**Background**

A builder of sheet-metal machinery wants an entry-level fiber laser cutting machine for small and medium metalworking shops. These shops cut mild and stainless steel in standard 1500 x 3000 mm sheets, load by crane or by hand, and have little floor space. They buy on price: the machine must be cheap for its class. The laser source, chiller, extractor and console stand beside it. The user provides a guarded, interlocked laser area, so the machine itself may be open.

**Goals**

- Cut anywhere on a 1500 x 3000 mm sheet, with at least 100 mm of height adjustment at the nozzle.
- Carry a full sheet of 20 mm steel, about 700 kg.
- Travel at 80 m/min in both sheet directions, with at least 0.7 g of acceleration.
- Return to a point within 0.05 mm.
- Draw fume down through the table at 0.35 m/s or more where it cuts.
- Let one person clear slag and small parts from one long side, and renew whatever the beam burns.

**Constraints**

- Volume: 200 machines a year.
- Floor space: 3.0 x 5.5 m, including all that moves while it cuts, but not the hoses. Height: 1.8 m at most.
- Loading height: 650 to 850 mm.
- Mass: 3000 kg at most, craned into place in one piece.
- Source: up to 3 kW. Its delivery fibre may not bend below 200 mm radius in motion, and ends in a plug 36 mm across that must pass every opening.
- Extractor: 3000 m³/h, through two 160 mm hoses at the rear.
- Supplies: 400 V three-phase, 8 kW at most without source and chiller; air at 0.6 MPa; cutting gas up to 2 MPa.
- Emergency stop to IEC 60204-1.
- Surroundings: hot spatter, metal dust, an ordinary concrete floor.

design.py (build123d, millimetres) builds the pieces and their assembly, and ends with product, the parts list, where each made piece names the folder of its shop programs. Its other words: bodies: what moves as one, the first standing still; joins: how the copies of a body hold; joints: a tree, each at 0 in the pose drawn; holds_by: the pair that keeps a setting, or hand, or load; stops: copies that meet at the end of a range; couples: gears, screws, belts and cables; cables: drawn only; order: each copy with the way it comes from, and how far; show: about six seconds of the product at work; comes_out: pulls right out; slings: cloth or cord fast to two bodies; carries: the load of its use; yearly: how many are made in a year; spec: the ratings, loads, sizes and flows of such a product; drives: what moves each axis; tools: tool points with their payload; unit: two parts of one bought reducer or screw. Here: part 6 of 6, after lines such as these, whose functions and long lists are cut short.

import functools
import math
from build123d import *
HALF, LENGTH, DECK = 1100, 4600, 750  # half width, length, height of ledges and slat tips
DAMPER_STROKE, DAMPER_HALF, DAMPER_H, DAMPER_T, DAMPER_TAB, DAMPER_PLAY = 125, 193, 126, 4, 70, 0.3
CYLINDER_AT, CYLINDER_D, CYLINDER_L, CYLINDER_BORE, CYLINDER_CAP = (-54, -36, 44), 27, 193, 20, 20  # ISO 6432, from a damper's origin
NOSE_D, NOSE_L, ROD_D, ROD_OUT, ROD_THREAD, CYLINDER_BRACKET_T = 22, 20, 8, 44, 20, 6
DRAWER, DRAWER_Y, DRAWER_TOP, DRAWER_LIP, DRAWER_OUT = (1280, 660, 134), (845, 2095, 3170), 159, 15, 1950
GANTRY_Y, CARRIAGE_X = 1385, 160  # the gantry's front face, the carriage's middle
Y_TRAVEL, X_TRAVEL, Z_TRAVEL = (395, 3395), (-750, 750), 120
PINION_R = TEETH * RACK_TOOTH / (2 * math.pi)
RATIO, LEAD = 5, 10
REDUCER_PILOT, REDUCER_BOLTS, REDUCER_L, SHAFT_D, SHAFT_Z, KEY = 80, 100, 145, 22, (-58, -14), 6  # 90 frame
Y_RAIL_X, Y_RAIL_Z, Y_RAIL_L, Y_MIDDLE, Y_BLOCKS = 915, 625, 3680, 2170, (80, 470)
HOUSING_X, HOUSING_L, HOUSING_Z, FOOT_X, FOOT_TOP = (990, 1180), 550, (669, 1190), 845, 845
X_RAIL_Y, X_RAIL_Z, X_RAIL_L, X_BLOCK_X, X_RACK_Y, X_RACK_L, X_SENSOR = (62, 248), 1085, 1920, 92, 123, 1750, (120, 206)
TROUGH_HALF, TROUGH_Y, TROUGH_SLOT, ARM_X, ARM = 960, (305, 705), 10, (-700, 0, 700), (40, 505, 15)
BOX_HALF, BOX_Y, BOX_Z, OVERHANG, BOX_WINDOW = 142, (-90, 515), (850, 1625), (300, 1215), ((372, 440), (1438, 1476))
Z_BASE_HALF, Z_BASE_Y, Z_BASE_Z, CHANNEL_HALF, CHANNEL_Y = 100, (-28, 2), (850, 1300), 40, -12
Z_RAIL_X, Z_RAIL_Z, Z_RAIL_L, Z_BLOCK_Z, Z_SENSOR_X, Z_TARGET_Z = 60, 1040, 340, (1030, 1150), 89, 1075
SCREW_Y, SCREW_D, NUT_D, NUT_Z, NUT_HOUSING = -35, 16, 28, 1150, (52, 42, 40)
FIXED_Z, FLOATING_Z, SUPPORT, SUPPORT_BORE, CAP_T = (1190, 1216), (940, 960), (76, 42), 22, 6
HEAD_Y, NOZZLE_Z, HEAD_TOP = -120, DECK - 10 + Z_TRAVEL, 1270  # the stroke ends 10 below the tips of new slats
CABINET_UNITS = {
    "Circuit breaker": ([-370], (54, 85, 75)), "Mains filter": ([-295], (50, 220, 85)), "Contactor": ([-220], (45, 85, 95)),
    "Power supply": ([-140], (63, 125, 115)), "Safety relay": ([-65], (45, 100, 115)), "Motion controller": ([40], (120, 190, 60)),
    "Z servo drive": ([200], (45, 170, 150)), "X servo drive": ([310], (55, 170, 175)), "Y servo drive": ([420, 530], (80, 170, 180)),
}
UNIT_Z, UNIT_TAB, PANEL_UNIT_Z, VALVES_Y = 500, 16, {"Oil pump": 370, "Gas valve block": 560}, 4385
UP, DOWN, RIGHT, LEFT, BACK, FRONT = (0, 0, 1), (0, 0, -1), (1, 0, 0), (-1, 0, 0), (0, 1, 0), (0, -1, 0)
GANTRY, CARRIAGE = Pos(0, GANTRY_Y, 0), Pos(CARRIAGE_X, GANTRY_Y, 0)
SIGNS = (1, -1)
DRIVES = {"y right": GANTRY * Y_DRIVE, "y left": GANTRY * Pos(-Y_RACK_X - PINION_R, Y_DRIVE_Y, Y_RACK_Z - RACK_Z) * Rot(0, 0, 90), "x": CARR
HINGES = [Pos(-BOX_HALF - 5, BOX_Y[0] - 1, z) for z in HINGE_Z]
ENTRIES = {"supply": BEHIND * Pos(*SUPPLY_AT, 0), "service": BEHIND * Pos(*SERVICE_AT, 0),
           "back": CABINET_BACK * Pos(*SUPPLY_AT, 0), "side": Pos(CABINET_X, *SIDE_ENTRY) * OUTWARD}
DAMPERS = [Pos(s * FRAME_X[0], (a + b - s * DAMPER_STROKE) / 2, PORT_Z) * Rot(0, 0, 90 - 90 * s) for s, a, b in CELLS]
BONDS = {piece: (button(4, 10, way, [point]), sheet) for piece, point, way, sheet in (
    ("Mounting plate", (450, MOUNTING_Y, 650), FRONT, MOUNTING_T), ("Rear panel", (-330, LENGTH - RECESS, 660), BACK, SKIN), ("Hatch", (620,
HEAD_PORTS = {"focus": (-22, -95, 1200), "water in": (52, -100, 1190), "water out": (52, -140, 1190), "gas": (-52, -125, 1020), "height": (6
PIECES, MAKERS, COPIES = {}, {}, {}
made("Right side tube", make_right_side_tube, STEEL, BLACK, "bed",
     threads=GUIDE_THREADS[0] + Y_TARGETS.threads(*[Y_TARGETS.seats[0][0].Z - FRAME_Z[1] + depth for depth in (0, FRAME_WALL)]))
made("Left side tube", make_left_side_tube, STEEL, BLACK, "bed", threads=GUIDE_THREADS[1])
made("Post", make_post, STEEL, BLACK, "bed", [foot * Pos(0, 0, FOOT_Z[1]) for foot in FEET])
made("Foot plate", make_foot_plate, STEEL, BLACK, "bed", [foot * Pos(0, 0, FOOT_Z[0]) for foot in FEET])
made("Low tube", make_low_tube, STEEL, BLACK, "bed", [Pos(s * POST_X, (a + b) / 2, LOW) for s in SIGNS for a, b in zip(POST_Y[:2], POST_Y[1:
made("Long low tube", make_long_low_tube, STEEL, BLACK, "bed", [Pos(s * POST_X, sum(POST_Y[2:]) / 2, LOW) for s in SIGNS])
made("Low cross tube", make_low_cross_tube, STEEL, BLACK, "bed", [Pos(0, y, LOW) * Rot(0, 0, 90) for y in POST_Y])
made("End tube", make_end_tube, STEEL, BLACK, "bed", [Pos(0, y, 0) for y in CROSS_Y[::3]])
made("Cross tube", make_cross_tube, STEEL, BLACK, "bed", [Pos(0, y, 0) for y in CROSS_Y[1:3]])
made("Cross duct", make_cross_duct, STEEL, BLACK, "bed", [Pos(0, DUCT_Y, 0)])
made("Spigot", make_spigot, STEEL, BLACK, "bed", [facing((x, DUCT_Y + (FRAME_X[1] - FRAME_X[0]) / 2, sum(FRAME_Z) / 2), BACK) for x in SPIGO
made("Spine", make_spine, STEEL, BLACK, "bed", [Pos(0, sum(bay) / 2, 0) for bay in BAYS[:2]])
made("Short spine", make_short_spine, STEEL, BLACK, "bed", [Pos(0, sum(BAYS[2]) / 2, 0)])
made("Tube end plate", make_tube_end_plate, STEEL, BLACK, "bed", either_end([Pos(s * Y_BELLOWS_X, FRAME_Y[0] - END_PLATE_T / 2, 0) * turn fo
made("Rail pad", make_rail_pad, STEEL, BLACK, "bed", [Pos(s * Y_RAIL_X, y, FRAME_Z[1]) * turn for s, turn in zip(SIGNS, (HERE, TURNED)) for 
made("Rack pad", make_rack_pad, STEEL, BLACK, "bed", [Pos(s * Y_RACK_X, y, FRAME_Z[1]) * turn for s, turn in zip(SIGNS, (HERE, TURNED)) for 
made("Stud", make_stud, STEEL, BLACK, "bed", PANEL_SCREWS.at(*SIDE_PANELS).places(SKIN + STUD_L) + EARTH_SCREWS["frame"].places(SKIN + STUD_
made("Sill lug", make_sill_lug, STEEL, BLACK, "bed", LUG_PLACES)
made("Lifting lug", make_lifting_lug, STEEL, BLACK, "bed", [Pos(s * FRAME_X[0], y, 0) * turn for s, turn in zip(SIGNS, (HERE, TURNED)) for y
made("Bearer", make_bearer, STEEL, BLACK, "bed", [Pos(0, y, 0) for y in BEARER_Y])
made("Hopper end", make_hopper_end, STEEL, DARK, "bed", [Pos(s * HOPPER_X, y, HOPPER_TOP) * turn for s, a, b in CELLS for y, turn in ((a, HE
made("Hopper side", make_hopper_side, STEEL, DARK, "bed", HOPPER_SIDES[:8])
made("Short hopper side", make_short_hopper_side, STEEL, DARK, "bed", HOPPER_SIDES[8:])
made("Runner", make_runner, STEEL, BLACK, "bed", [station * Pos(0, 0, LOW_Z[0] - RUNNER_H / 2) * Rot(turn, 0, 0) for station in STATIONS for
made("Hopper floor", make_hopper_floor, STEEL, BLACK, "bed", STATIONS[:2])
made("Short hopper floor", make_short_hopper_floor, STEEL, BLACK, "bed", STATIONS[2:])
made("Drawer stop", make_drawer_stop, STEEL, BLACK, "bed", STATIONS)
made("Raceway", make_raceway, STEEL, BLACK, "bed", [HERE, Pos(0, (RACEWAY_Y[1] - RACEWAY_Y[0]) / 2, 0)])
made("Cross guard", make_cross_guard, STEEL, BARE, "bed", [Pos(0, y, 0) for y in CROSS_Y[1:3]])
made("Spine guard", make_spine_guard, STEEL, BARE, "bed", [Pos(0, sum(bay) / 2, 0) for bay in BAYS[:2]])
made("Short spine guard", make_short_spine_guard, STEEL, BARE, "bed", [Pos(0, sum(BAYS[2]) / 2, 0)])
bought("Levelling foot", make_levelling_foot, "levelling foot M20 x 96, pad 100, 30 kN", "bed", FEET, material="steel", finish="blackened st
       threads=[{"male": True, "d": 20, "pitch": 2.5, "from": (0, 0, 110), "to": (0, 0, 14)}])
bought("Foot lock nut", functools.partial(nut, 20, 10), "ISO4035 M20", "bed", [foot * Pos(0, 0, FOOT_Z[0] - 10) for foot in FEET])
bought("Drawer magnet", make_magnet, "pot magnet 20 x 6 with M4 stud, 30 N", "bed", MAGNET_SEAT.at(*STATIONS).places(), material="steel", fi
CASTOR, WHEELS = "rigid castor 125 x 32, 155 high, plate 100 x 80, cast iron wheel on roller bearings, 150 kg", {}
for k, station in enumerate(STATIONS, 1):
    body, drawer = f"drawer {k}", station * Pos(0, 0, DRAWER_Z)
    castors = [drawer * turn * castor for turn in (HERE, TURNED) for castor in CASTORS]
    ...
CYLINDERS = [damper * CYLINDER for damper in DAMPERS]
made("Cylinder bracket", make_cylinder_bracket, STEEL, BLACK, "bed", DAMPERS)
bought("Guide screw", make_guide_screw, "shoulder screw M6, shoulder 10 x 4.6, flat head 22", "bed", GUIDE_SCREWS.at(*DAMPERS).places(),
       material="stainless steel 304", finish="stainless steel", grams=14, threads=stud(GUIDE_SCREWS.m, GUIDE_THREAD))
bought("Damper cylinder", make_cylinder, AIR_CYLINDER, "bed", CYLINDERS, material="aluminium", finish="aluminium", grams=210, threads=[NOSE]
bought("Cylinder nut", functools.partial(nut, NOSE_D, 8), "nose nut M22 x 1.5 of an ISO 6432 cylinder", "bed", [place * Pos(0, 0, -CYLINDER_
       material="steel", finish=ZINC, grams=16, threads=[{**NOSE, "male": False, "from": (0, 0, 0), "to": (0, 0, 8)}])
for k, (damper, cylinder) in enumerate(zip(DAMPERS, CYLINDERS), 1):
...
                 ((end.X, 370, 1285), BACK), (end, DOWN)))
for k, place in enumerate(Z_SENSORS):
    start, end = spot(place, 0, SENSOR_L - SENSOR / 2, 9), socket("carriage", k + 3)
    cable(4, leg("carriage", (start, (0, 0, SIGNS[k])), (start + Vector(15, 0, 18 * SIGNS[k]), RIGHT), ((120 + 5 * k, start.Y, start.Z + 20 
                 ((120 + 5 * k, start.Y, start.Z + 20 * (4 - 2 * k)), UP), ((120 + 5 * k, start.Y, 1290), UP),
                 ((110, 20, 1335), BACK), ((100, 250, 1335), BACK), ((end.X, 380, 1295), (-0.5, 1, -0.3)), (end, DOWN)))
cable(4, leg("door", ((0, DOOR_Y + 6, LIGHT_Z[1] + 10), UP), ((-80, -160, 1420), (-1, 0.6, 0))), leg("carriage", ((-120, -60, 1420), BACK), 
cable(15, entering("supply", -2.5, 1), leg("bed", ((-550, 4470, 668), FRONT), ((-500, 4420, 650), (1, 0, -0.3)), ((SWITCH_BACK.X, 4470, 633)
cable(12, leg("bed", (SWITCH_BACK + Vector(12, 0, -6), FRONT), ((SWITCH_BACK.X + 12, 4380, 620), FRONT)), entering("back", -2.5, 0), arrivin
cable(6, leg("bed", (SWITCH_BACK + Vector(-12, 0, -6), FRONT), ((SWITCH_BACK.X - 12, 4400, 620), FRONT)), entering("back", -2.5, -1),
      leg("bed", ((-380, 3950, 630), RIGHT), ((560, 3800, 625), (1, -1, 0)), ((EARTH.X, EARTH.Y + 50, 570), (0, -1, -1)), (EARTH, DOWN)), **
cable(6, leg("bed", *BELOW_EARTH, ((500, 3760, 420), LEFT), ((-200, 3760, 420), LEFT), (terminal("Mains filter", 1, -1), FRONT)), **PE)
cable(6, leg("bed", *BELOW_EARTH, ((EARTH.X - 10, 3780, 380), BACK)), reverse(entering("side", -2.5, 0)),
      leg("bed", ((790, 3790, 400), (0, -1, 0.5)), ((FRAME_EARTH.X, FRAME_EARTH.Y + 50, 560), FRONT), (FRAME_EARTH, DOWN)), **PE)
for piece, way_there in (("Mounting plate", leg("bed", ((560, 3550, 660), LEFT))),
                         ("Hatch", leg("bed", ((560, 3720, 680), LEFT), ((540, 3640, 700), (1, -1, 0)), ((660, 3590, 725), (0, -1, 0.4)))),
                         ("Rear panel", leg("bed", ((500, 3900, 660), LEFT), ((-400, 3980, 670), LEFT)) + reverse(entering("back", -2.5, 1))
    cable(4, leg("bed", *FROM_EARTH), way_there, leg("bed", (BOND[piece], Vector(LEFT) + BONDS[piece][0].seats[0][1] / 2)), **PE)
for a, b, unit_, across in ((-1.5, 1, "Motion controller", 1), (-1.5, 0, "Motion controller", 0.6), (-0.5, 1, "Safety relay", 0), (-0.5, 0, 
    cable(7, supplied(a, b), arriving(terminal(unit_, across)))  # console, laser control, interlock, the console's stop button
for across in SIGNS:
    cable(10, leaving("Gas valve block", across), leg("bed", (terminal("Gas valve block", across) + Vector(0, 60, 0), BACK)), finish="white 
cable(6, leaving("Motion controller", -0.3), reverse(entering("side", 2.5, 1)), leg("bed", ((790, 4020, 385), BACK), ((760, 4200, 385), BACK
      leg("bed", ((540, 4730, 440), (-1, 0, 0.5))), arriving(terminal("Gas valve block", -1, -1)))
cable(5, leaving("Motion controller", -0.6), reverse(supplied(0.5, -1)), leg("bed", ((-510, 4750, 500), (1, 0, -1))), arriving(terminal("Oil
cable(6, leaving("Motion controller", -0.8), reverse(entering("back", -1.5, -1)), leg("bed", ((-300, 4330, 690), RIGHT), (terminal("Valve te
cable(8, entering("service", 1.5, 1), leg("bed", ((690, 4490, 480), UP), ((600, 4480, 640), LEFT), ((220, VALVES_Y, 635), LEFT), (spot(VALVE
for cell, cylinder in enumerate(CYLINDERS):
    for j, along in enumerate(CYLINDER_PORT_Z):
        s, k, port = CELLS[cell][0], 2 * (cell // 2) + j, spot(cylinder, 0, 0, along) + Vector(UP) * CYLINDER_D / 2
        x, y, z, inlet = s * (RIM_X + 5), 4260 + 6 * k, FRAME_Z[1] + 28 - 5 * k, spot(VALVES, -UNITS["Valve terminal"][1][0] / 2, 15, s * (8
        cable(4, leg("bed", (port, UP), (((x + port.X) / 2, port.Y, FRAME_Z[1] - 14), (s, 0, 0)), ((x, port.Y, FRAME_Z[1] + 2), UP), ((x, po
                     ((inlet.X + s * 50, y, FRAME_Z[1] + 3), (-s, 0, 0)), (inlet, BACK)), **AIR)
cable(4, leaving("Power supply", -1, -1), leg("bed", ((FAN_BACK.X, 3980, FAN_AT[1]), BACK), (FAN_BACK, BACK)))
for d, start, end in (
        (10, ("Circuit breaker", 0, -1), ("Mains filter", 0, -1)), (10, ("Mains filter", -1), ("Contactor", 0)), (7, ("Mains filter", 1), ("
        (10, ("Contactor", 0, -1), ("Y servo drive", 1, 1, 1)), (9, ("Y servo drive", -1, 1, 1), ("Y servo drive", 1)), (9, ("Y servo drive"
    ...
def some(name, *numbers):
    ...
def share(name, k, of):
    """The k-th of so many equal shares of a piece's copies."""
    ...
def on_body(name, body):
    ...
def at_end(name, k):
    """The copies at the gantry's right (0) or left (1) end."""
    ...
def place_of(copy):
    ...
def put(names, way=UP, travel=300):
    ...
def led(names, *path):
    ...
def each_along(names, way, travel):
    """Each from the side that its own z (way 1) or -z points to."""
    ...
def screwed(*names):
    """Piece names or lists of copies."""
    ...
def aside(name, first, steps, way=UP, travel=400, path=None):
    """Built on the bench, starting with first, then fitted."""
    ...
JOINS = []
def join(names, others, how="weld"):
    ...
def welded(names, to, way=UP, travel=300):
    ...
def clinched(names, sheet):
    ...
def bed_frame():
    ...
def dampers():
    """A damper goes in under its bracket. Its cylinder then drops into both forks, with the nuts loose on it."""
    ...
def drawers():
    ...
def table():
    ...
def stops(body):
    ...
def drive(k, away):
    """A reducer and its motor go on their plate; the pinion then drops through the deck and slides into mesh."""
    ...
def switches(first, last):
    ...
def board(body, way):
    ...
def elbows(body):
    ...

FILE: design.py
def gantry():
    steps = put(all_of("Y rail")) + screwed("Y rail screw") + put(all_of("Y rack")) + screwed("Y rack screw")
    for numbers in ((2, 4), (1, 3)):
        y = place_of(f"Y block-{numbers[0]}").position.Y
        steps += led(some("Y block", *numbers), (0, Y_MIDDLE - Y_RAIL_L / 2 - 60 - y, 0), (0, 0, 200))
    steps += elbows("gantry") + stops("bed")
    for k, seat_ in enumerate(all_of("Right seat", "Left seat")):
        bench = put(share("Riser", k, 2)) + screwed(share("Riser screw", k, 2)) + put(share("Dowel", k, 2), UP, 40) + (switches(1, 2) if k == 0 else [])
        join(share("Dowel", k, 2), share("Riser", k, 2), "press")
        steps += aside(f"end seat {k + 1}", [seat_], bench)
    steps += screwed("Y block screw") + put(on_body("Oil union", "gantry"), UP, 20) + drive(0, RIGHT) + drive(1, LEFT)
    for k, cover in enumerate(all_of("Foot cover")):
        steps += aside(f"foot cover {k + 1}", [cover], clinched(share("Foot cover nut", k, 2), cover)
                       + put(share("Oil manifold", k, 4), (SIGNS[k], 0, 0), 150) + screwed(share("Manifold screw", k, 2)))
    bench = put(all_of("X rail", "X rack")) + screwed("X rail screw", "X rack screw")
    for numbers in ((2, 4), (1, 3)):
        bench += led(some("X block", *numbers), (X_RAIL_L / 2 + 60 - place_of(f"X block-{numbers[0]}").position.X, 0, 0), (0, 0, 200))
    bench += elbows("carriage") + stops("gantry") + put(all_of("Trough arm"), DOWN, 50) + screwed("Arm screw") + put(["Bellows strip-1"], FRONT, 50) + put(["Bellows strip-2"], UP, 300) + screwed("Strip screw")
    steps += aside("beam", ["Beam-1"], bench) + put(all_of("Beam washer"), UP, 30) + screwed("Beam screw")
    steps += put(["Beam end plate-1"], RIGHT, 50) + put(["Beam end plate-2"], LEFT, 50) + screwed("Beam end screw") + board("gantry", RIGHT)
    steps += aside("trough", ["Trough-1"], welded(["Trough wall-1"], ["Trough-1"])) + screwed("Trough screw")
    return steps + put(all_of("Cable drag chain cross", "Chain bracket cross"), UP, 400) + screwed(share("Chain screw", 2, 4))


def z_unit():
    join(["Steady bearing inner-1", *all_of("Z buffer")], ["Ball screw-1"], "press")
    join(["Coupling-1"], ["Ball screw-1", "Z servo rotor-1"], "clamp")
    bench = put(["Nut housing-1"], DOWN, 300) + screwed("Nut screw") + put(["Z buffer-1"], UP, 120) + put(["Z buffer-2"], DOWN, 50) + put(["Fixed support-1"], UP, 120)
    for k in (1, 2):
        bench += put([f"Thrust bearing outer-{k}", f"Thrust bearing inner-{k}"], UP, 100)
    bench += put(["Bearing cap-1"], UP, 100) + screwed("Bearing cap screw")
    for name in ("Bearing sleeve", "Bearing nut", "Coupling"):
        bench += put(all_of(name), UP, 100)
    bench += put(all_of("Steady bearing outer", "Steady bearing inner"), DOWN, 30) + put(["Floating support-1"], DOWN, 40)
    steps = put(all_of("Z rail"), FRONT, 50) + screwed("Z rail screw")
    for numbers, z in zip(((1, 3), (2, 4)), Z_BLOCK_Z):
        steps += led(some("Z block", *numbers), (0, 0, Z_RAIL_Z + Z_RAIL_L / 2 + 40 - z), (0, -80, 0))
    steps += switches(5, 6) + aside("ball screw", ["Ball screw-1", "Ball nut-1"], bench, FRONT, 150) + screwed("Support screw")
    steps += put(["Z motor mount-1"], UP, 50) + screwed("Z mount screw") + put(all_of("Z servo stator", "Z servo rotor"), UP, 100) + screwed("Z servo screw")
    steps += aside("head plate", ["Z plate-1"], screwed("Z target"), FRONT, 100) + screwed("Z block screw", "Nut housing screw")
    steps += aside("head", ["Cutting head-1"], put(["Nozzle-1"], DOWN, 30), FRONT, 100) + screwed("Head screw")
    join(["Fibre plug-1"], ["Cutting head-1"], "clamp")  # a bayonet, locked by its ring
    return steps + put(["Fibre plug-1"], UP, 60)

def carriage():
    bench = put(all_of("Gusset")) + screwed("Gusset foot screw") + switches(3, 4)
    bench += put(all_of("Striker"), DOWN, 50) + screwed("Striker screw") + put(on_body("Oil union", "carriage"), UP, 20)
    steps = aside("carriage", ["Carriage plate-1"], bench) + screwed("X block screw")
    steps += put(["Oil manifold-3"], RIGHT, 50) + put(["Oil manifold-4"], LEFT, 50) + screwed("X manifold screw") + drive(2, BACK)
    steps += aside("z base", ["Z base-1"], put(["Spatter plate-1"], DOWN, 30) + screwed("Spatter screw"), FRONT, 100)
    steps += screwed("Z base screw", "Gusset face screw") + z_unit() + each_along(all_of("Box spacer"), 1, 60)
    sides = ["Right box side-1", "Left box side-1"]
    bench = welded(sides[:1], ["Box shell-1"], RIGHT, 50) + welded(sides[1:], ["Box shell-1"], LEFT, 50)
    bench += clinched(share("Bellows nut", 0, 2), sides[0]) + clinched(share("Bellows nut", 1, 2) + on_body("Hinge nut", "carriage"), sides[1])
    bench += clinched(all_of("Board nut", "Service nut", "Chain arm nut"), "Box shell-1") + board("carriage", UP) + put(["Box grommet-1"], BACK, 20)
    bench += put(["Door catch-1"], LEFT, 30) + screwed(on_body("Catch screw", "carriage"))
    steps += aside("white box", ["Box shell-1"], bench, UP, 800) + screwed("Box screw", "Box stay screw") + put(["Service cover-1"], BACK, 30) + screwed("Service screw")
    steps += put(["Chain arm-1"], UP, 80) + screwed("Chain arm screw", share("Chain screw", 3, 4))
    steps += aside("cap", ["Cap-1"], welded(["Cap lid-1"], ["Cap-1"]) + clinched(all_of("Cap nut"), "Cap lid-1"), FRONT, 200) + screwed("Cap screw")
    join(["Light bar-1"], ["Door-1"], "glue")
    bench = clinched(on_body("Hinge nut", "door"), "Door-1") + put(["Light bar-1"], BACK, 150) + put(all_of("Hinge fixed leaf", "Hinge moving leaf"), LEFT, 50)
    bench += put(["Door keeper-1"], BACK, 50) + screwed(on_body("Catch screw", "door"))
    return steps + aside("door", ["Door-1"], bench + screwed(on_body("Hinge screw", "door")), FRONT, 200) + screwed(on_body("Hinge screw", "carriage"))


def gantry_covers():
    steps = put(all_of("Pleated bellows right", "Pleated bellows left"), UP, 400) + screwed("End bellows screw", "Box bellows screw")
    for k, hood in enumerate(all_of("Right housing hood", "Housing hood")):
        bench = clinched(at_end("Hood nut", k), hood) + welded(share("Housing face", k, 2), [hood], (-SIGNS[k], 0, 0), 400)
        for j, face in enumerate(share("Housing face", k, 2)):
            bench += clinched(share("Face nut", 2 * k + j, 4), face)
        steps += aside(f"housing {k + 1}", [hood], bench, UP, 600)
    steps += screwed("Face screw")
    return steps + put(all_of("Pleated bellows front", "Pleated bellows rear"), UP, 150) + screwed("Bed bellows screw", "Face bellows screw", "Foot cover screw")


def blue_panels():
    steps = put(["Tow block-1"], RIGHT, 100) + aside("duct back", ["Duct back-1"], put(["Duct grommet-1"], RIGHT, 20), RIGHT, 100)
    steps += led(["Chain hanger-1"], (0, 0, 15), (29, 0, 0), (0, 0, 55), (300, 0, 0)) + screwed("Hanger screw", share("Chain screw", 1, 4))
    steps += aside("duct", ["Duct hood-1"], welded(all_of("Duct cheek", "Rear duct cheek"), ["Duct hood-1"], LEFT, 200), RIGHT, 200) + screwed("Duct screw")
    for k, panel in enumerate(all_of("Right blue panel", "Left blue panel")):
        steps += aside(panel.lower(), [panel], welded(at_end("Panel boss", k), [panel], (-SIGNS[k], 0, 0), 50), (SIGNS[k], 0, 0), 250) + screwed(at_end("Blue panel screw", k))
    return steps


def bond(piece):
    number = list(BONDS).index(piece) + 1
    return screwed(some("Bond screw", number)) + each_along(some("Bond terminal", number), -1, 15) + each_along(some("Bond nut", number), 1, 15)


def entries(*numbers):
    return each_along(some("Entry plate", *numbers), 1, 40) + screwed([copy for n in numbers for copy in share("Entry screw", n - 1, len(ENTRIES))])


def cowl(end):
    """Skirts, band, posts and panel of the front (0) or the rear (1) are screwed together on the bench, and slide on to the frame's lugs as one."""
    out, half = (FRONT, BACK)[end], lambda name: share(name, end, 2)
    posts = (["Window post-1", "Left corner post-1"], ["Corner post-1", "Left corner post-2"])[end]
    panel = ("Front panel-1", "Rear panel-1")[end]
    steps = welded(half("End band"), half("End sill"), out, 600)
    for skirt, flange_ in zip(half("Corner skirt"), half("Skirt flange")):
        steps += aside(skirt.lower(), [skirt], welded([flange_], [skirt]), DOWN, 200)
    steps += screwed(half("Skirt screw")) + put(half("End skirt"), DOWN, 200)
    bench = clinched(half("Skirt nut"), panel)
    if end == 0:
        bench += aside("accent", ["Accent-1"], welded(all_of("Accent stud"), ["Accent-1"], BACK, 50), FRONT, 60) + screwed("Accent screw")
    else:
        bench += clinched(all_of("Rear panel nut") + share("Entry nut", 0, 2), panel) + entries(1, 2) + put(all_of("Main switch", *PANEL_UNIT_Z), BACK, 100)
        bench += screwed("Rear panel screw", "Panel unit screw") + bond("Rear panel")
    steps += aside(panel.lower(), [panel], bench, UP, 100) + screwed(half("Panel foot screw"))
    for k, (post, cap_, foot) in enumerate(zip(posts, half("Post cap"), half("Post foot"))):
        bench = clinched(share("Post nut", 2 * end + k, 4), post) + welded([cap_], [post]) + welded([foot], [post], DOWN, 50)
        steps += aside(post.lower(), [post], bench, UP, 600)
    return aside(f"cowl {end + 1}", half("End sill"), steps + screwed(half("Panel end screw")), out, 700) + screwed(half("Corner screw"))


def cabinet():
    """Tub, deck and rear ledge are fitted out on the bench, and lowered on to the bearers."""
    shell, sides = ["Cabinet shell-1"], all_of("Right cabinet side", "Left cabinet side")
    steps = clinched(all_of("Fan nut") + share("Entry nut", 2, 4), *shell) + welded(all_of("Cabinet stud"), shell, BACK, 50) + welded(sides, shell, UP, 500)
    steps += clinched(share("Entry nut", 3, 4), sides[0]) + welded(["Rear deck-1"], shell + sides, UP, 100) + clinched(all_of("Hatch nut"), "Rear deck-1")
    through_hatch = (0, -100, 0), (0, 0, 500)
    steps += entries(3, 4) + led(all_of("Fan", "Exhaust filter"), *through_hatch) + led(all_of("Fan screw"), *through_hatch)
    steps += aside("rear ledge", ["Rear ledge-1"], clinched(share("Ledge nut", 1, 2), "Rear ledge-1"), BACK, 100) + screwed("Deck screw")
    bench = put(all_of(*CABINET_UNITS), BACK, 50) + screwed("Unit screw") + bond("Mounting plate")
    steps += aside("electrics", ["Mounting plate-1"], bench, path=((0, 60, 0), (0, 0, 500))) + screwed("Mounting screw")
    steps += put(["Earth terminal-1"], BACK, 20) + screwed(["Earth screw-1"])
    steps = put(["Earth terminal-2"], BACK, 20) + screwed(["Earth screw-2"]) + aside("cabinet", shell, steps, UP, 600) + screwed("Cabinet screw")
    join(["Hatch seal-1"], ["Rear deck-1"], "glue")
    bench = clinched(all_of("Pull nut"), "Hatch-1") + put(all_of("Hatch pull"), UP, 50) + screwed("Pull screw") + bond("Hatch")
    return steps + put(["Hatch seal-1"], UP, 50) + aside("hatch", ["Hatch-1"], bench, UP, 100) + screwed("Hatch screw")


def bed_covers():
    steps = cowl(0) + aside("ledge", ["Ledge-1"], clinched(share("Ledge nut", 0, 2), "Ledge-1"), UP, 100) + screwed("Ledge screw") + cowl(1) + cabinet()
    steps += put(["Side band-1", "Left side band-2"], RIGHT) + put(["Side band-2", "Left side band-1"], LEFT) + screwed("Band screw")
    case = clinched(all_of("Case nut"), "Case base-1") + welded(["Case wall-1"], ["Case base-1"], (1, -1, 0), 100)
    case += put(all_of("Stop button", "Key switch"), FRONT, 60) + put(all_of("Ring nut"), BACK, 50)
    steps += aside("cable panel", ["Cable panel-1"], aside("case", ["Case base-1"], case, RIGHT, 100) + screwed("Case screw") + put(["Case grommet-1"], RIGHT, 20), RIGHT)
    steps += put(some("Side panel", 1, 2), RIGHT) + put(some("Side panel", 3, 4, 5), LEFT) + screwed("Side panel screw")
    for bracket, arm in zip(all_of("Tray bracket"), all_of("Tray arm")):
        steps += aside(bracket.lower(), [bracket], welded([arm], [bracket], RIGHT, 50), RIGHT, 100)
    steps += screwed("Bracket screw") + aside("tray", ["Front tray-1"], welded(["Rear tray-1"], ["Front tray-1"], BACK), RIGHT) + screwed("Tray screw") + put(all_of("Tray nut"), DOWN, 40)
    steps += put(all_of("Cable drag chain long", "Chain bracket long"), UP, 150) + screwed(share("Chain screw", 0, 4))
    return steps + led(["Case lid-1"], (0, 0, 5), (400, 0, 0)) + screwed("Lid screw")


def slats():
    join(all_of("Slat"), all_of("Comb"), "rests")
    under = [slat for slat in all_of("Slat") if -260 < place_of(slat).position.Y - GANTRY_Y < TROUGH_Y[1] + 20]
    return put(under, UP, 80), put([slat for slat in all_of("Slat") if slat not in under], UP, 200)


UNDER_GANTRY, IN_THE_OPEN = slats()
ORDER = bed_frame() + dampers() + table() + UNDER_GANTRY + gantry() + carriage() + gantry_covers() + bed_covers() + blue_panels() + IN_THE_OPEN + drawers()

if __name__ == "__main__":
    assembly = Compound(children=[
        *copies("Pleated bellows front"),  # Pleated bellows front
        *copies("Pleated bellows rear"),  # Pleated bellows rear
        *copies("Pleated bellows right"),  # Pleated bellows right
        *copies("Pleated bellows left"),  # Pleated bellows left
        *copies("Cable drag chain long"),  # Cable drag chain long
        *copies("Cable drag chain cross"),  # Cable drag chain cross
        *copies("Right side tube"),  # Right side tube
        *copies("Left side tube"),  # Left side tube
        *copies("Post"),  # Post
        *copies("Foot plate"),  # Foot plate
        *copies("Low tube"),  # Low tube
        *copies("Long low tube"),  # Long low tube
        *copies("Low cross tube"),  # Low cross tube
        *copies("End tube"),  # End tube
        *copies("Cross tube"),  # Cross tube
        *copies("Cross duct"),  # Cross duct
        *copies("Spigot"),  # Spigot
        *copies("Spine"),  # Spine
        *copies("Short spine"),  # Short spine
        *copies("Tube end plate"),  # Tube end plate
        *copies("Rail pad"),  # Rail pad
        *copies("Rack pad"),  # Rack pad
        *copies("Stud"),  # Stud
        *copies("Sill lug"),  # Sill lug
        *copies("Lifting lug"),  # Lifting lug
        *copies("Bearer"),  # Bearer
        *copies("Hopper end"),  # Hopper end
        *copies("Hopper side"),  # Hopper side
        *copies("Short hopper side"),  # Short hopper side
        *copies("Runner"),  # Runner
        *copies("Hopper floor"),  # Hopper floor
        *copies("Short hopper floor"),  # Short hopper floor
        *copies("Drawer stop"),  # Drawer stop
        *copies("Raceway"),  # Raceway
        *copies("Cross guard"),  # Cross guard
        *copies("Spine guard"),  # Spine guard
        *copies("Short spine guard"),  # Short spine guard
        *copies("Levelling foot"),  # Levelling foot
        *copies("Foot lock nut"),  # Foot lock nut
        *copies("Drawer magnet"),  # Drawer magnet
        *copies("Drawer"),  # Drawer
        *copies("Drawer end"),  # Drawer end
        *copies("Drawer handle"),  # Drawer handle
        *copies("Castor fork"),  # Castor fork
        *copies("Castor screw"),  # Castor screw
        *copies("Castor wheel"),  # Castor wheel
        *copies("Cylinder bracket"),  # Cylinder bracket
        *copies("Guide screw"),  # Guide screw
        *copies("Damper cylinder"),  # Damper cylinder
        *copies("Cylinder nut"),  # Cylinder nut
        *copies("Damper"),  # Damper
        *copies("Damper piston"),  # Damper piston
        *copies("Rod nut"),  # Rod nut
        *copies("Side rim"),  # Side rim
        *copies("Front rim"),  # Front rim
        *copies("Rear rim"),  # Rear rim
        *copies("Table lug"),  # Table lug
        *copies("Comb holder"),  # Comb holder
        *copies("Comb"),  # Comb
        *copies("Slat"),  # Slat
        *copies("Table screw"),  # Table screw
        *copies("Window post"),  # Window post
        *copies("Corner post"),  # Corner post
        *copies("Left corner post"),  # Left corner post
        *copies("Post cap"),  # Post cap
        *copies("Post foot"),  # Post foot
        *copies("End sill"),  # End sill
        *copies("End band"),  # End band
        *copies("Side band"),  # Side band
        *copies("Left side band"),  # Left side band
        *copies("Corner skirt"),  # Corner skirt
        *copies("Skirt flange"),  # Skirt flange
        *copies("End skirt"),  # End skirt
        *copies("Front panel"),  # Front panel
        *copies("Ledge"),  # Ledge
        *copies("Accent"),  # Accent
        *copies("Accent stud"),  # Accent stud
        *copies("Rear panel"),  # Rear panel
        *copies("Rear ledge"),  # Rear ledge
        *copies("Cable panel"),  # Cable panel
        *copies("Side panel"),  # Side panel
        *copies("Rear deck"),  # Rear deck
        *copies("Hatch"),  # Hatch
        *copies("Hatch seal"),  # Hatch seal
        *copies("Hatch pull"),  # Hatch pull
        *copies("Pull screw"),  # Pull screw
        *copies("Side panel screw"),  # Side panel screw
        *copies("Corner screw"),  # Corner screw
        *copies("Band screw"),  # Band screw
        *copies("Skirt screw"),  # Skirt screw
        *copies("Panel foot screw"),  # Panel foot screw
        *copies("Panel end screw"),  # Panel end screw
        *copies("Accent screw"),  # Accent screw
        *copies("Ledge screw"),  # Ledge screw
        *copies("Deck screw"),  # Deck screw
        *copies("Hatch screw"),  # Hatch screw
        *copies("Post nut"),  # Post nut
        *copies("Skirt nut"),  # Skirt nut
        *copies("Ledge nut"),  # Ledge nut
        *copies("Hatch nut"),  # Hatch nut
        *copies("Pull nut"),  # Pull nut
        *copies("Case nut"),  # Case nut
        *copies("Front tray"),  # Front tray
        *copies("Rear tray"),  # Rear tray
        *copies("Tray bracket"),  # Tray bracket
        *copies("Tray arm"),  # Tray arm
        *copies("Case base"),  # Case base
        *copies("Case wall"),  # Case wall
        *copies("Case lid"),  # Case lid
        *copies("Bracket screw"),  # Bracket screw
        *copies("Tray screw"),  # Tray screw
        *copies("Tray nut"),  # Tray nut
        *copies("Case screw"),  # Case screw
        *copies("Lid screw"),  # Lid screw
        *copies("Stop button"),  # Stop button
        *copies("Key switch"),  # Key switch
        *copies("Ring nut"),  # Ring nut
        *copies("Cabinet shell"),  # Cabinet shell
        *copies("Right cabinet side"),  # Right cabinet side
        *copies("Left cabinet side"),  # Left cabinet side
        *copies("Cabinet stud"),  # Cabinet stud
        *copies("Cabinet screw"),  # Cabinet screw
        *copies("Mounting plate"),  # Mounting plate
        *copies("Mounting screw"),  # Mounting screw
        *copies("Earth terminal"),  # Earth terminal
        *copies("Earth screw"),  # Earth screw
        *copies("Bond screw"),  # Bond screw
        *copies("Bond terminal"),  # Bond terminal
        *copies("Bond nut"),  # Bond nut
        *copies("Oil pump"),  # Oil pump
        *copies("Gas valve block"),  # Gas valve block
        *copies("Valve terminal"),  # Valve terminal
        *copies("Circuit breaker"),  # Circuit breaker
        *copies("Mains filter"),  # Mains filter
        *copies("Contactor"),  # Contactor
        *copies("Power supply"),  # Power supply
        *copies("Safety relay"),  # Safety relay
        *copies("Motion controller"),  # Motion controller
        *copies("Z servo drive"),  # Z servo drive
        *copies("X servo drive"),  # X servo drive
        *copies("Y servo drive"),  # Y servo drive
        *copies("Unit screw"),  # Unit screw
        *copies("Panel unit screw"),  # Panel unit screw
        *copies("Valve screw"),  # Valve screw
        *copies("Entry plate"),  # Entry plate
        *copies("Main switch"),  # Main switch
        *copies("Fan"),  # Fan
        *copies("Exhaust filter"),  # Exhaust filter
        *copies("Entry screw"),  # Entry screw
        *copies("Rear panel screw"),  # Rear panel screw
        *copies("Fan screw"),  # Fan screw
        *copies("Entry nut"),  # Entry nut
        *copies("Rear panel nut"),  # Rear panel nut
        *copies("Fan nut"),  # Fan nut
        *copies("Y rail"),  # Y rail
        *copies("Y block"),  # Y block
        *copies("Y rail screw"),  # Y rail screw
        *copies("Y block screw"),  # Y block screw
        *copies("X rail"),  # X rail
        *copies("X block"),  # X block
        *copies("X rail screw"),  # X rail screw
        *copies("X block screw"),  # X block screw
        *copies("Z rail"),  # Z rail
        *copies("Z block"),  # Z block
        *copies("Z rail screw"),  # Z rail screw
        *copies("Z block screw"),  # Z block screw
        *copies("Stop"),  # Stop
        *copies("Buffer"),  # Buffer
        *copies("Stop screw"),  # Stop screw
        *copies("Y target"),  # Y target
        *copies("Target nut"),  # Target nut
        *copies("X target"),  # X target
        *copies("Z target"),  # Z target
        *copies("Limit switch"),  # Limit switch
        *copies("Switch screw"),  # Switch screw
        *copies("Y rack"),  # Y rack
        *copies("X rack"),  # X rack
        *copies("Y rack screw"),  # Y rack screw
        *copies("X rack screw"),  # X rack screw
        *copies("Motor plate"),  # Motor plate
        *copies("Jack block"),  # Jack block
        *copies("Pinion washer"),  # Pinion washer
        *copies("Pinion"),  # Pinion
        *copies("Key"),  # Key
        *copies("Reducer housing"),  # Reducer housing
        *copies("Reducer output"),  # Reducer output
        *copies("Reducer input"),  # Reducer input
        *copies("Y servo stator"),  # Y servo stator
        *copies("Y servo rotor"),  # Y servo rotor
        *copies("Clamp washer"),  # Clamp washer
        *copies("Jack nut"),  # Jack nut
        *copies("Reducer screw"),  # Reducer screw
        *copies("Servo screw"),  # Servo screw
        *copies("Clamp screw"),  # Clamp screw
        *copies("Jack block screw"),  # Jack block screw
        *copies("Jack screw"),  # Jack screw
        *copies("Pinion screw"),  # Pinion screw
        *copies("X servo stator"),  # X servo stator
        *copies("X servo rotor"),  # X servo rotor
        *copies("Right seat"),  # Right seat
        *copies("Left seat"),  # Left seat
        *copies("Riser"),  # Riser
        *copies("Beam"),  # Beam
        *copies("Beam end plate"),  # Beam end plate
        *copies("Trough arm"),  # Trough arm
        *copies("Trough"),  # Trough
        *copies("Trough wall"),  # Trough wall
        *copies("Bellows strip"),  # Bellows strip
        *copies("Right housing hood"),  # Right housing hood
        *copies("Housing hood"),  # Housing hood
        *copies("Housing face"),  # Housing face
        *copies("Foot cover"),  # Foot cover
        *copies("Right blue panel"),  # Right blue panel
        *copies("Left blue panel"),  # Left blue panel
        *copies("Panel boss"),  # Panel boss
        *copies("Duct hood"),  # Duct hood
        *copies("Duct cheek"),  # Duct cheek
        *copies("Rear duct cheek"),  # Rear duct cheek
        *copies("Tow block"),  # Tow block
        *copies("Duct back"),  # Duct back
        *copies("Chain hanger"),  # Chain hanger
        *copies("Dowel"),  # Dowel
        *copies("Beam washer"),  # Beam washer
        *copies("Oil elbow"),  # Oil elbow
        *copies("Oil union"),  # Oil union
        *copies("Oil manifold"),  # Oil manifold
        *copies("Face nut"),  # Face nut
        *copies("Foot cover nut"),  # Foot cover nut
        *copies("Hood nut"),  # Hood nut
        *copies("Riser screw"),  # Riser screw
        *copies("Beam screw"),  # Beam screw
        *copies("Beam end screw"),  # Beam end screw
        *copies("Strip screw"),  # Strip screw
        *copies("Arm screw"),  # Arm screw
        *copies("Trough screw"),  # Trough screw
        *copies("Face screw"),  # Face screw
        *copies("Foot cover screw"),  # Foot cover screw
        *copies("Manifold screw"),  # Manifold screw
        *copies("Blue panel screw"),  # Blue panel screw
        *copies("Duct screw"),  # Duct screw
        *copies("Hanger screw"),  # Hanger screw
        *copies("Carriage plate"),  # Carriage plate
        *copies("Gusset"),  # Gusset
        *copies("Z base"),  # Z base
        *copies("Spatter plate"),  # Spatter plate
        *copies("Striker"),  # Striker
        *copies("Fixed support"),  # Fixed support
        *copies("Floating support"),  # Floating support
        *copies("Bearing cap"),  # Bearing cap
        *copies("Z motor mount"),  # Z motor mount
        *copies("Chain arm"),  # Chain arm
        *copies("Box spacer"),  # Box spacer
        *copies("Bearing sleeve"),  # Bearing sleeve
        *copies("Nut housing"),  # Nut housing
        *copies("Z plate"),  # Z plate
        *copies("Ball screw"),  # Ball screw
        *copies("Ball nut"),  # Ball nut
        *copies("Thrust bearing outer"),  # Thrust bearing outer
        *copies("Thrust bearing inner"),  # Thrust bearing inner
        *copies("Steady bearing outer"),  # Steady bearing outer
        *copies("Steady bearing inner"),  # Steady bearing inner
        *copies("Bearing nut"),  # Bearing nut
        *copies("Z buffer"),  # Z buffer
        *copies("Coupling"),  # Coupling
        *copies("Z servo stator"),  # Z servo stator
        *copies("Z servo rotor"),  # Z servo rotor
        *copies("Cutting head"),  # Cutting head
        *copies("Nozzle"),  # Nozzle
        *copies("Fibre plug"),  # Fibre plug
        *copies("Z base screw"),  # Z base screw
        *copies("Gusset foot screw"),  # Gusset foot screw
        *copies("Gusset face screw"),  # Gusset face screw
        *copies("Support screw"),  # Support screw
        *copies("Bearing cap screw"),  # Bearing cap screw
        *copies("Z mount screw"),  # Z mount screw
        *copies("Z servo screw"),  # Z servo screw
        *copies("Chain arm screw"),  # Chain arm screw
        *copies("Box screw"),  # Box screw
        *copies("Box stay screw"),  # Box stay screw
        *copies("Cap screw"),  # Cap screw
        *copies("Service screw"),  # Service screw
        *copies("X manifold screw"),  # X manifold screw
        *copies("Striker screw"),  # Striker screw
        *copies("Spatter screw"),  # Spatter screw
        *copies("Nut screw"),  # Nut screw
        *copies("Nut housing screw"),  # Nut housing screw
        *copies("Head screw"),  # Head screw
        *copies("Right box side"),  # Right box side
        *copies("Left box side"),  # Left box side
        *copies("Box shell"),  # Box shell
        *copies("Cap"),  # Cap
        *copies("Cap lid"),  # Cap lid
        *copies("Service cover"),  # Service cover
        *copies("Door"),  # Door
        *copies("Light bar"),  # Light bar
        *copies("Hinge fixed leaf"),  # Hinge fixed leaf
        *copies("Hinge screw"),  # Hinge screw
        *copies("Hinge nut"),  # Hinge nut
        *copies("Hinge moving leaf"),  # Hinge moving leaf
        *copies("Door catch"),  # Door catch
        *copies("Catch screw"),  # Catch screw
        *copies("Door keeper"),  # Door keeper
        *copies("Cap nut"),  # Cap nut
        *copies("Service nut"),  # Service nut
        *copies("Chain arm nut"),  # Chain arm nut
        *copies("Bellows nut"),  # Bellows nut
        *copies("Board nut"),  # Board nut
        *copies("Terminal board"),  # Terminal board
        *copies("Board spacer"),  # Board spacer
        *copies("Board screw"),  # Board screw
        *copies("Case grommet"),  # Case grommet
        *copies("Duct grommet"),  # Duct grommet
        *copies("Box grommet"),  # Box grommet
        *copies("Bed bellows screw"),  # Bed bellows screw
        *copies("Face bellows screw"),  # Face bellows screw
        *copies("End bellows screw"),  # End bellows screw
        *copies("Box bellows screw"),  # Box bellows screw
        *copies("Chain bracket long"),  # Chain bracket long
        *copies("Chain screw"),  # Chain screw
        *copies("Chain bracket cross"),  # Chain bracket cross
    ])

Y_RANGE, X_RANGE = [y - GANTRY_Y for y in Y_TRAVEL], [x - CARRIAGE_X for x in X_TRAVEL]
CARRIERS = {"y right": ("gantry", "y", "Y rack-1"), "y left": ("gantry", "y", "Y rack-2"), "x": ("carriage", "x", "X rack-1")}
Y_FORCE, X_FORCE, Z_FORCE = 7.2 * RATIO * 0.93e3 / PINION_R, 4.8 * RATIO * 0.93e3 / PINION_R, 1.27 * 0.9 * 2e3 * math.pi / LEAD  # N, after losses
DAMPER_FORCE = [0.6 * math.pi / 4 * (CYLINDER_BORE ** 2 - rod_d ** 2) for rod_d in (ROD_D, 0)]  # N at 0.6 MPa, pulling and pushing
CUTTING = DECK + 2 - NOZZLE_Z  # over a sheet of 1 mm


def zone(bay, travel):
    return {f"damper {2 * bay + k}": travel for k in (1, 2)}


product = {
    "name": "Fiber laser cutting machine, 1500 x 3000",
    "yearly": 200,

    "pieces": PIECES,
    "bodies": BODIES,
    "joins": JOINS,
    "joints": [
        {"name": "y", "type": "slide", "on": "bed", "moves": "gantry", "at": spot(GANTRY, Y_RAIL_X, HOUSING_L / 2, Y_RAIL_Z), "axis": BACK, "range": Y_RANGE},
        {"name": "x", "type": "slide", "on": "gantry", "moves": "carriage", "at": spot(CARRIAGE, 0, X_RAIL_Y[0], X_RAIL_Z), "axis": RIGHT, "range": X_RANGE},
        {"name": "z", "type": "slide", "on": "carriage", "moves": "head", "at": spot(CARRIAGE, Z_RAIL_X, Z_BASE_Y[0], Z_RAIL_Z), "axis": UP, "range": [-Z_TRAVEL, 0]},
        {"name": "z screw", "type": "hinge", "on": "carriage", "moves": "z screw", "at": spot(CARRIAGE, 0, SCREW_Y, FIXED_Z[1]), "axis": UP},
        *[{"name": f"{drive_} {part}", "type": "hinge", "on": CARRIERS[drive_][0], "moves": f"{drive_} {part}", "at": spot(place, 0, 0, z), "axis": UP}
          for drive_, place in DRIVES.items() for part, z in (("pinion", 0), ("rotor", REDUCER_L))],
        {"name": "door", "type": "hinge", "on": "carriage", "moves": "door", "at": (CARRIAGE * HINGES[0]).position, "axis": DOWN, "range": [0, 100],
         "holds_by": ["Hinge fixed leaf-1", "Hinge moving leaf-1"]},  # these hold it open; shut, it is held by the magnetic catch
        # A drawer stands on the floor on its castors, and only lies between its runners.
        *[{"name": f"drawer {k}", "type": "slide", "on": "bed", "moves": f"drawer {k}", "at": (0, y, DRAWER_TOP), "axis": LEFT, "range": [0, DRAWER_OUT], "comes_out": True}
          for k, y in enumerate(DRAWER_Y, 1)],
        *[{"name": wheel, "type": "hinge", "on": drawer_, "moves": wheel, "at": axle.position, "axis": BACK} for wheel, (drawer_, axle) in WHEELS.items()],
        *[{"name": f"damper {k}", "type": "slide", "on": "bed", "moves": f"damper {k}", "at": place.position, "axis": place.z_axis.direction, "range": [0, DAMPER_STROKE]}
          for k, place in enumerate(CYLINDERS, 1)],
    ],
    "stops": [{"joint": "door", "at": 0, "between": ["Door keeper-1", "Door catch-1"]},
              *[{"joint": f"drawer {k}", "at": 0, "between": [f"Drawer end-{2 * k - 1}", f"Drawer magnet-{k}"]} for k in (1, 2, 3)]],
    "couples": [
        *[couple for k, (drive_, (_, axis, rack_)) in enumerate(CARRIERS.items()) for couple in (
            {"follows": f"{drive_} pinion", "drive": axis, "ratio": math.degrees(1 / PINION_R) * (1 if k == 0 else -1), "between": [f"Pinion-{k + 1}", rack_], "unit": True},
            {"follows": f"{drive_} rotor", "drive": f"{drive_} pinion", "ratio": RATIO, "between": [f"Reducer input-{k + 1}", f"Reducer output-{k + 1}"], "unit": True})],
        {"follows": "z screw", "drive": "z", "ratio": -360 / LEAD, "between": ["Ball screw-1", "Ball nut-1"], "unit": True},
    ],
    "drives": [
        *[{"joint": "y", "by": [f"Y servo stator-{k}", f"Y servo rotor-{k}"], "rated": round(Y_FORCE), "peak": round(2.7 * Y_FORCE), "speed": 1333} for k in (1, 2)],
        {"joint": "x", "by": ["X servo stator-1", "X servo rotor-1"], "rated": round(X_FORCE), "peak": round(3 * X_FORCE), "speed": 1333},
        {"joint": "z", "by": ["Z servo stator-1", "Z servo rotor-1"], "rated": round(Z_FORCE), "peak": round(3 * Z_FORCE), "speed": 500, "brake": True},
        *[{"joint": f"damper {k}", "by": [f"Damper cylinder-{k}", f"Damper piston-{k}"], "rated": round(DAMPER_FORCE[0]), "peak": round(DAMPER_FORCE[1]), "speed": 320}
          for k in range(1, len(DAMPERS) + 1)],
    ],
    "tools": [{"on": "Nozzle-1", "at": spot(CARRIAGE, 0, HEAD_Y, NOZZLE_Z), "payload_kg": 0}],  # the head is the tool, and carries nothing more
    # The bellows are cloth; the drag chains are stiff links on pivots, which roll in one plane
    "slings": [*[[copy, "bed", "gantry"] for copy in all_of("Pleated bellows front", "Pleated bellows rear", "Cable drag chain long")],
               *[[copy, "gantry", "carriage"] for copy in all_of("Pleated bellows right", "Pleated bellows left", "Cable drag chain cross")]],
    "cables": CABLES,
    "carries": [{"on": all_of("Slat"), "newtons": 6870}],  # a full sheet of 20 mm steel
    "order": ORDER,
    "show": [
        {"move": {"y": -700, "x": -760}, "seconds": 1},
        {"move": {"z": CUTTING, **zone(0, DAMPER_STROKE)}, "seconds": 0.4},
        {"light": True, "move": {"x": 440}, "seconds": 1, "steady": True},
        {"move": {"y": 200, **zone(1, DAMPER_STROKE)}, "seconds": 0.75, "steady": True},
        {"move": {"y": 1200, **zone(0, 0)}, "seconds": 0.8, "steady": True},
        {"move": {"x": -760}, "seconds": 1, "steady": True},
        {"move": {"y": 200, **zone(0, DAMPER_STROKE)}, "seconds": 0.8, "steady": True},
        {"move": {"y": -700, **zone(1, 0)}, "seconds": 0.75, "steady": True},
        {"move": {"z": 0, **zone(0, 0)}, "seconds": 0.4},
        {"move": {"y": 0, "x": 0}, "seconds": 0.8},
    ],
    "spec": {"grams": 2500000, "size": [None, None, BOX_Z[1]], "volts": 400, "watts": 8000,
             "flows": [{"of": "gas", "bar": 20, "in": spot(CARRIAGE * Pos(0, 0, -3), *HEAD_PORTS["gas"]), "out": spot(CARRIAGE, 0, HEAD_Y, NOZZLE_Z + 4), "bore": 1.5}]},
}
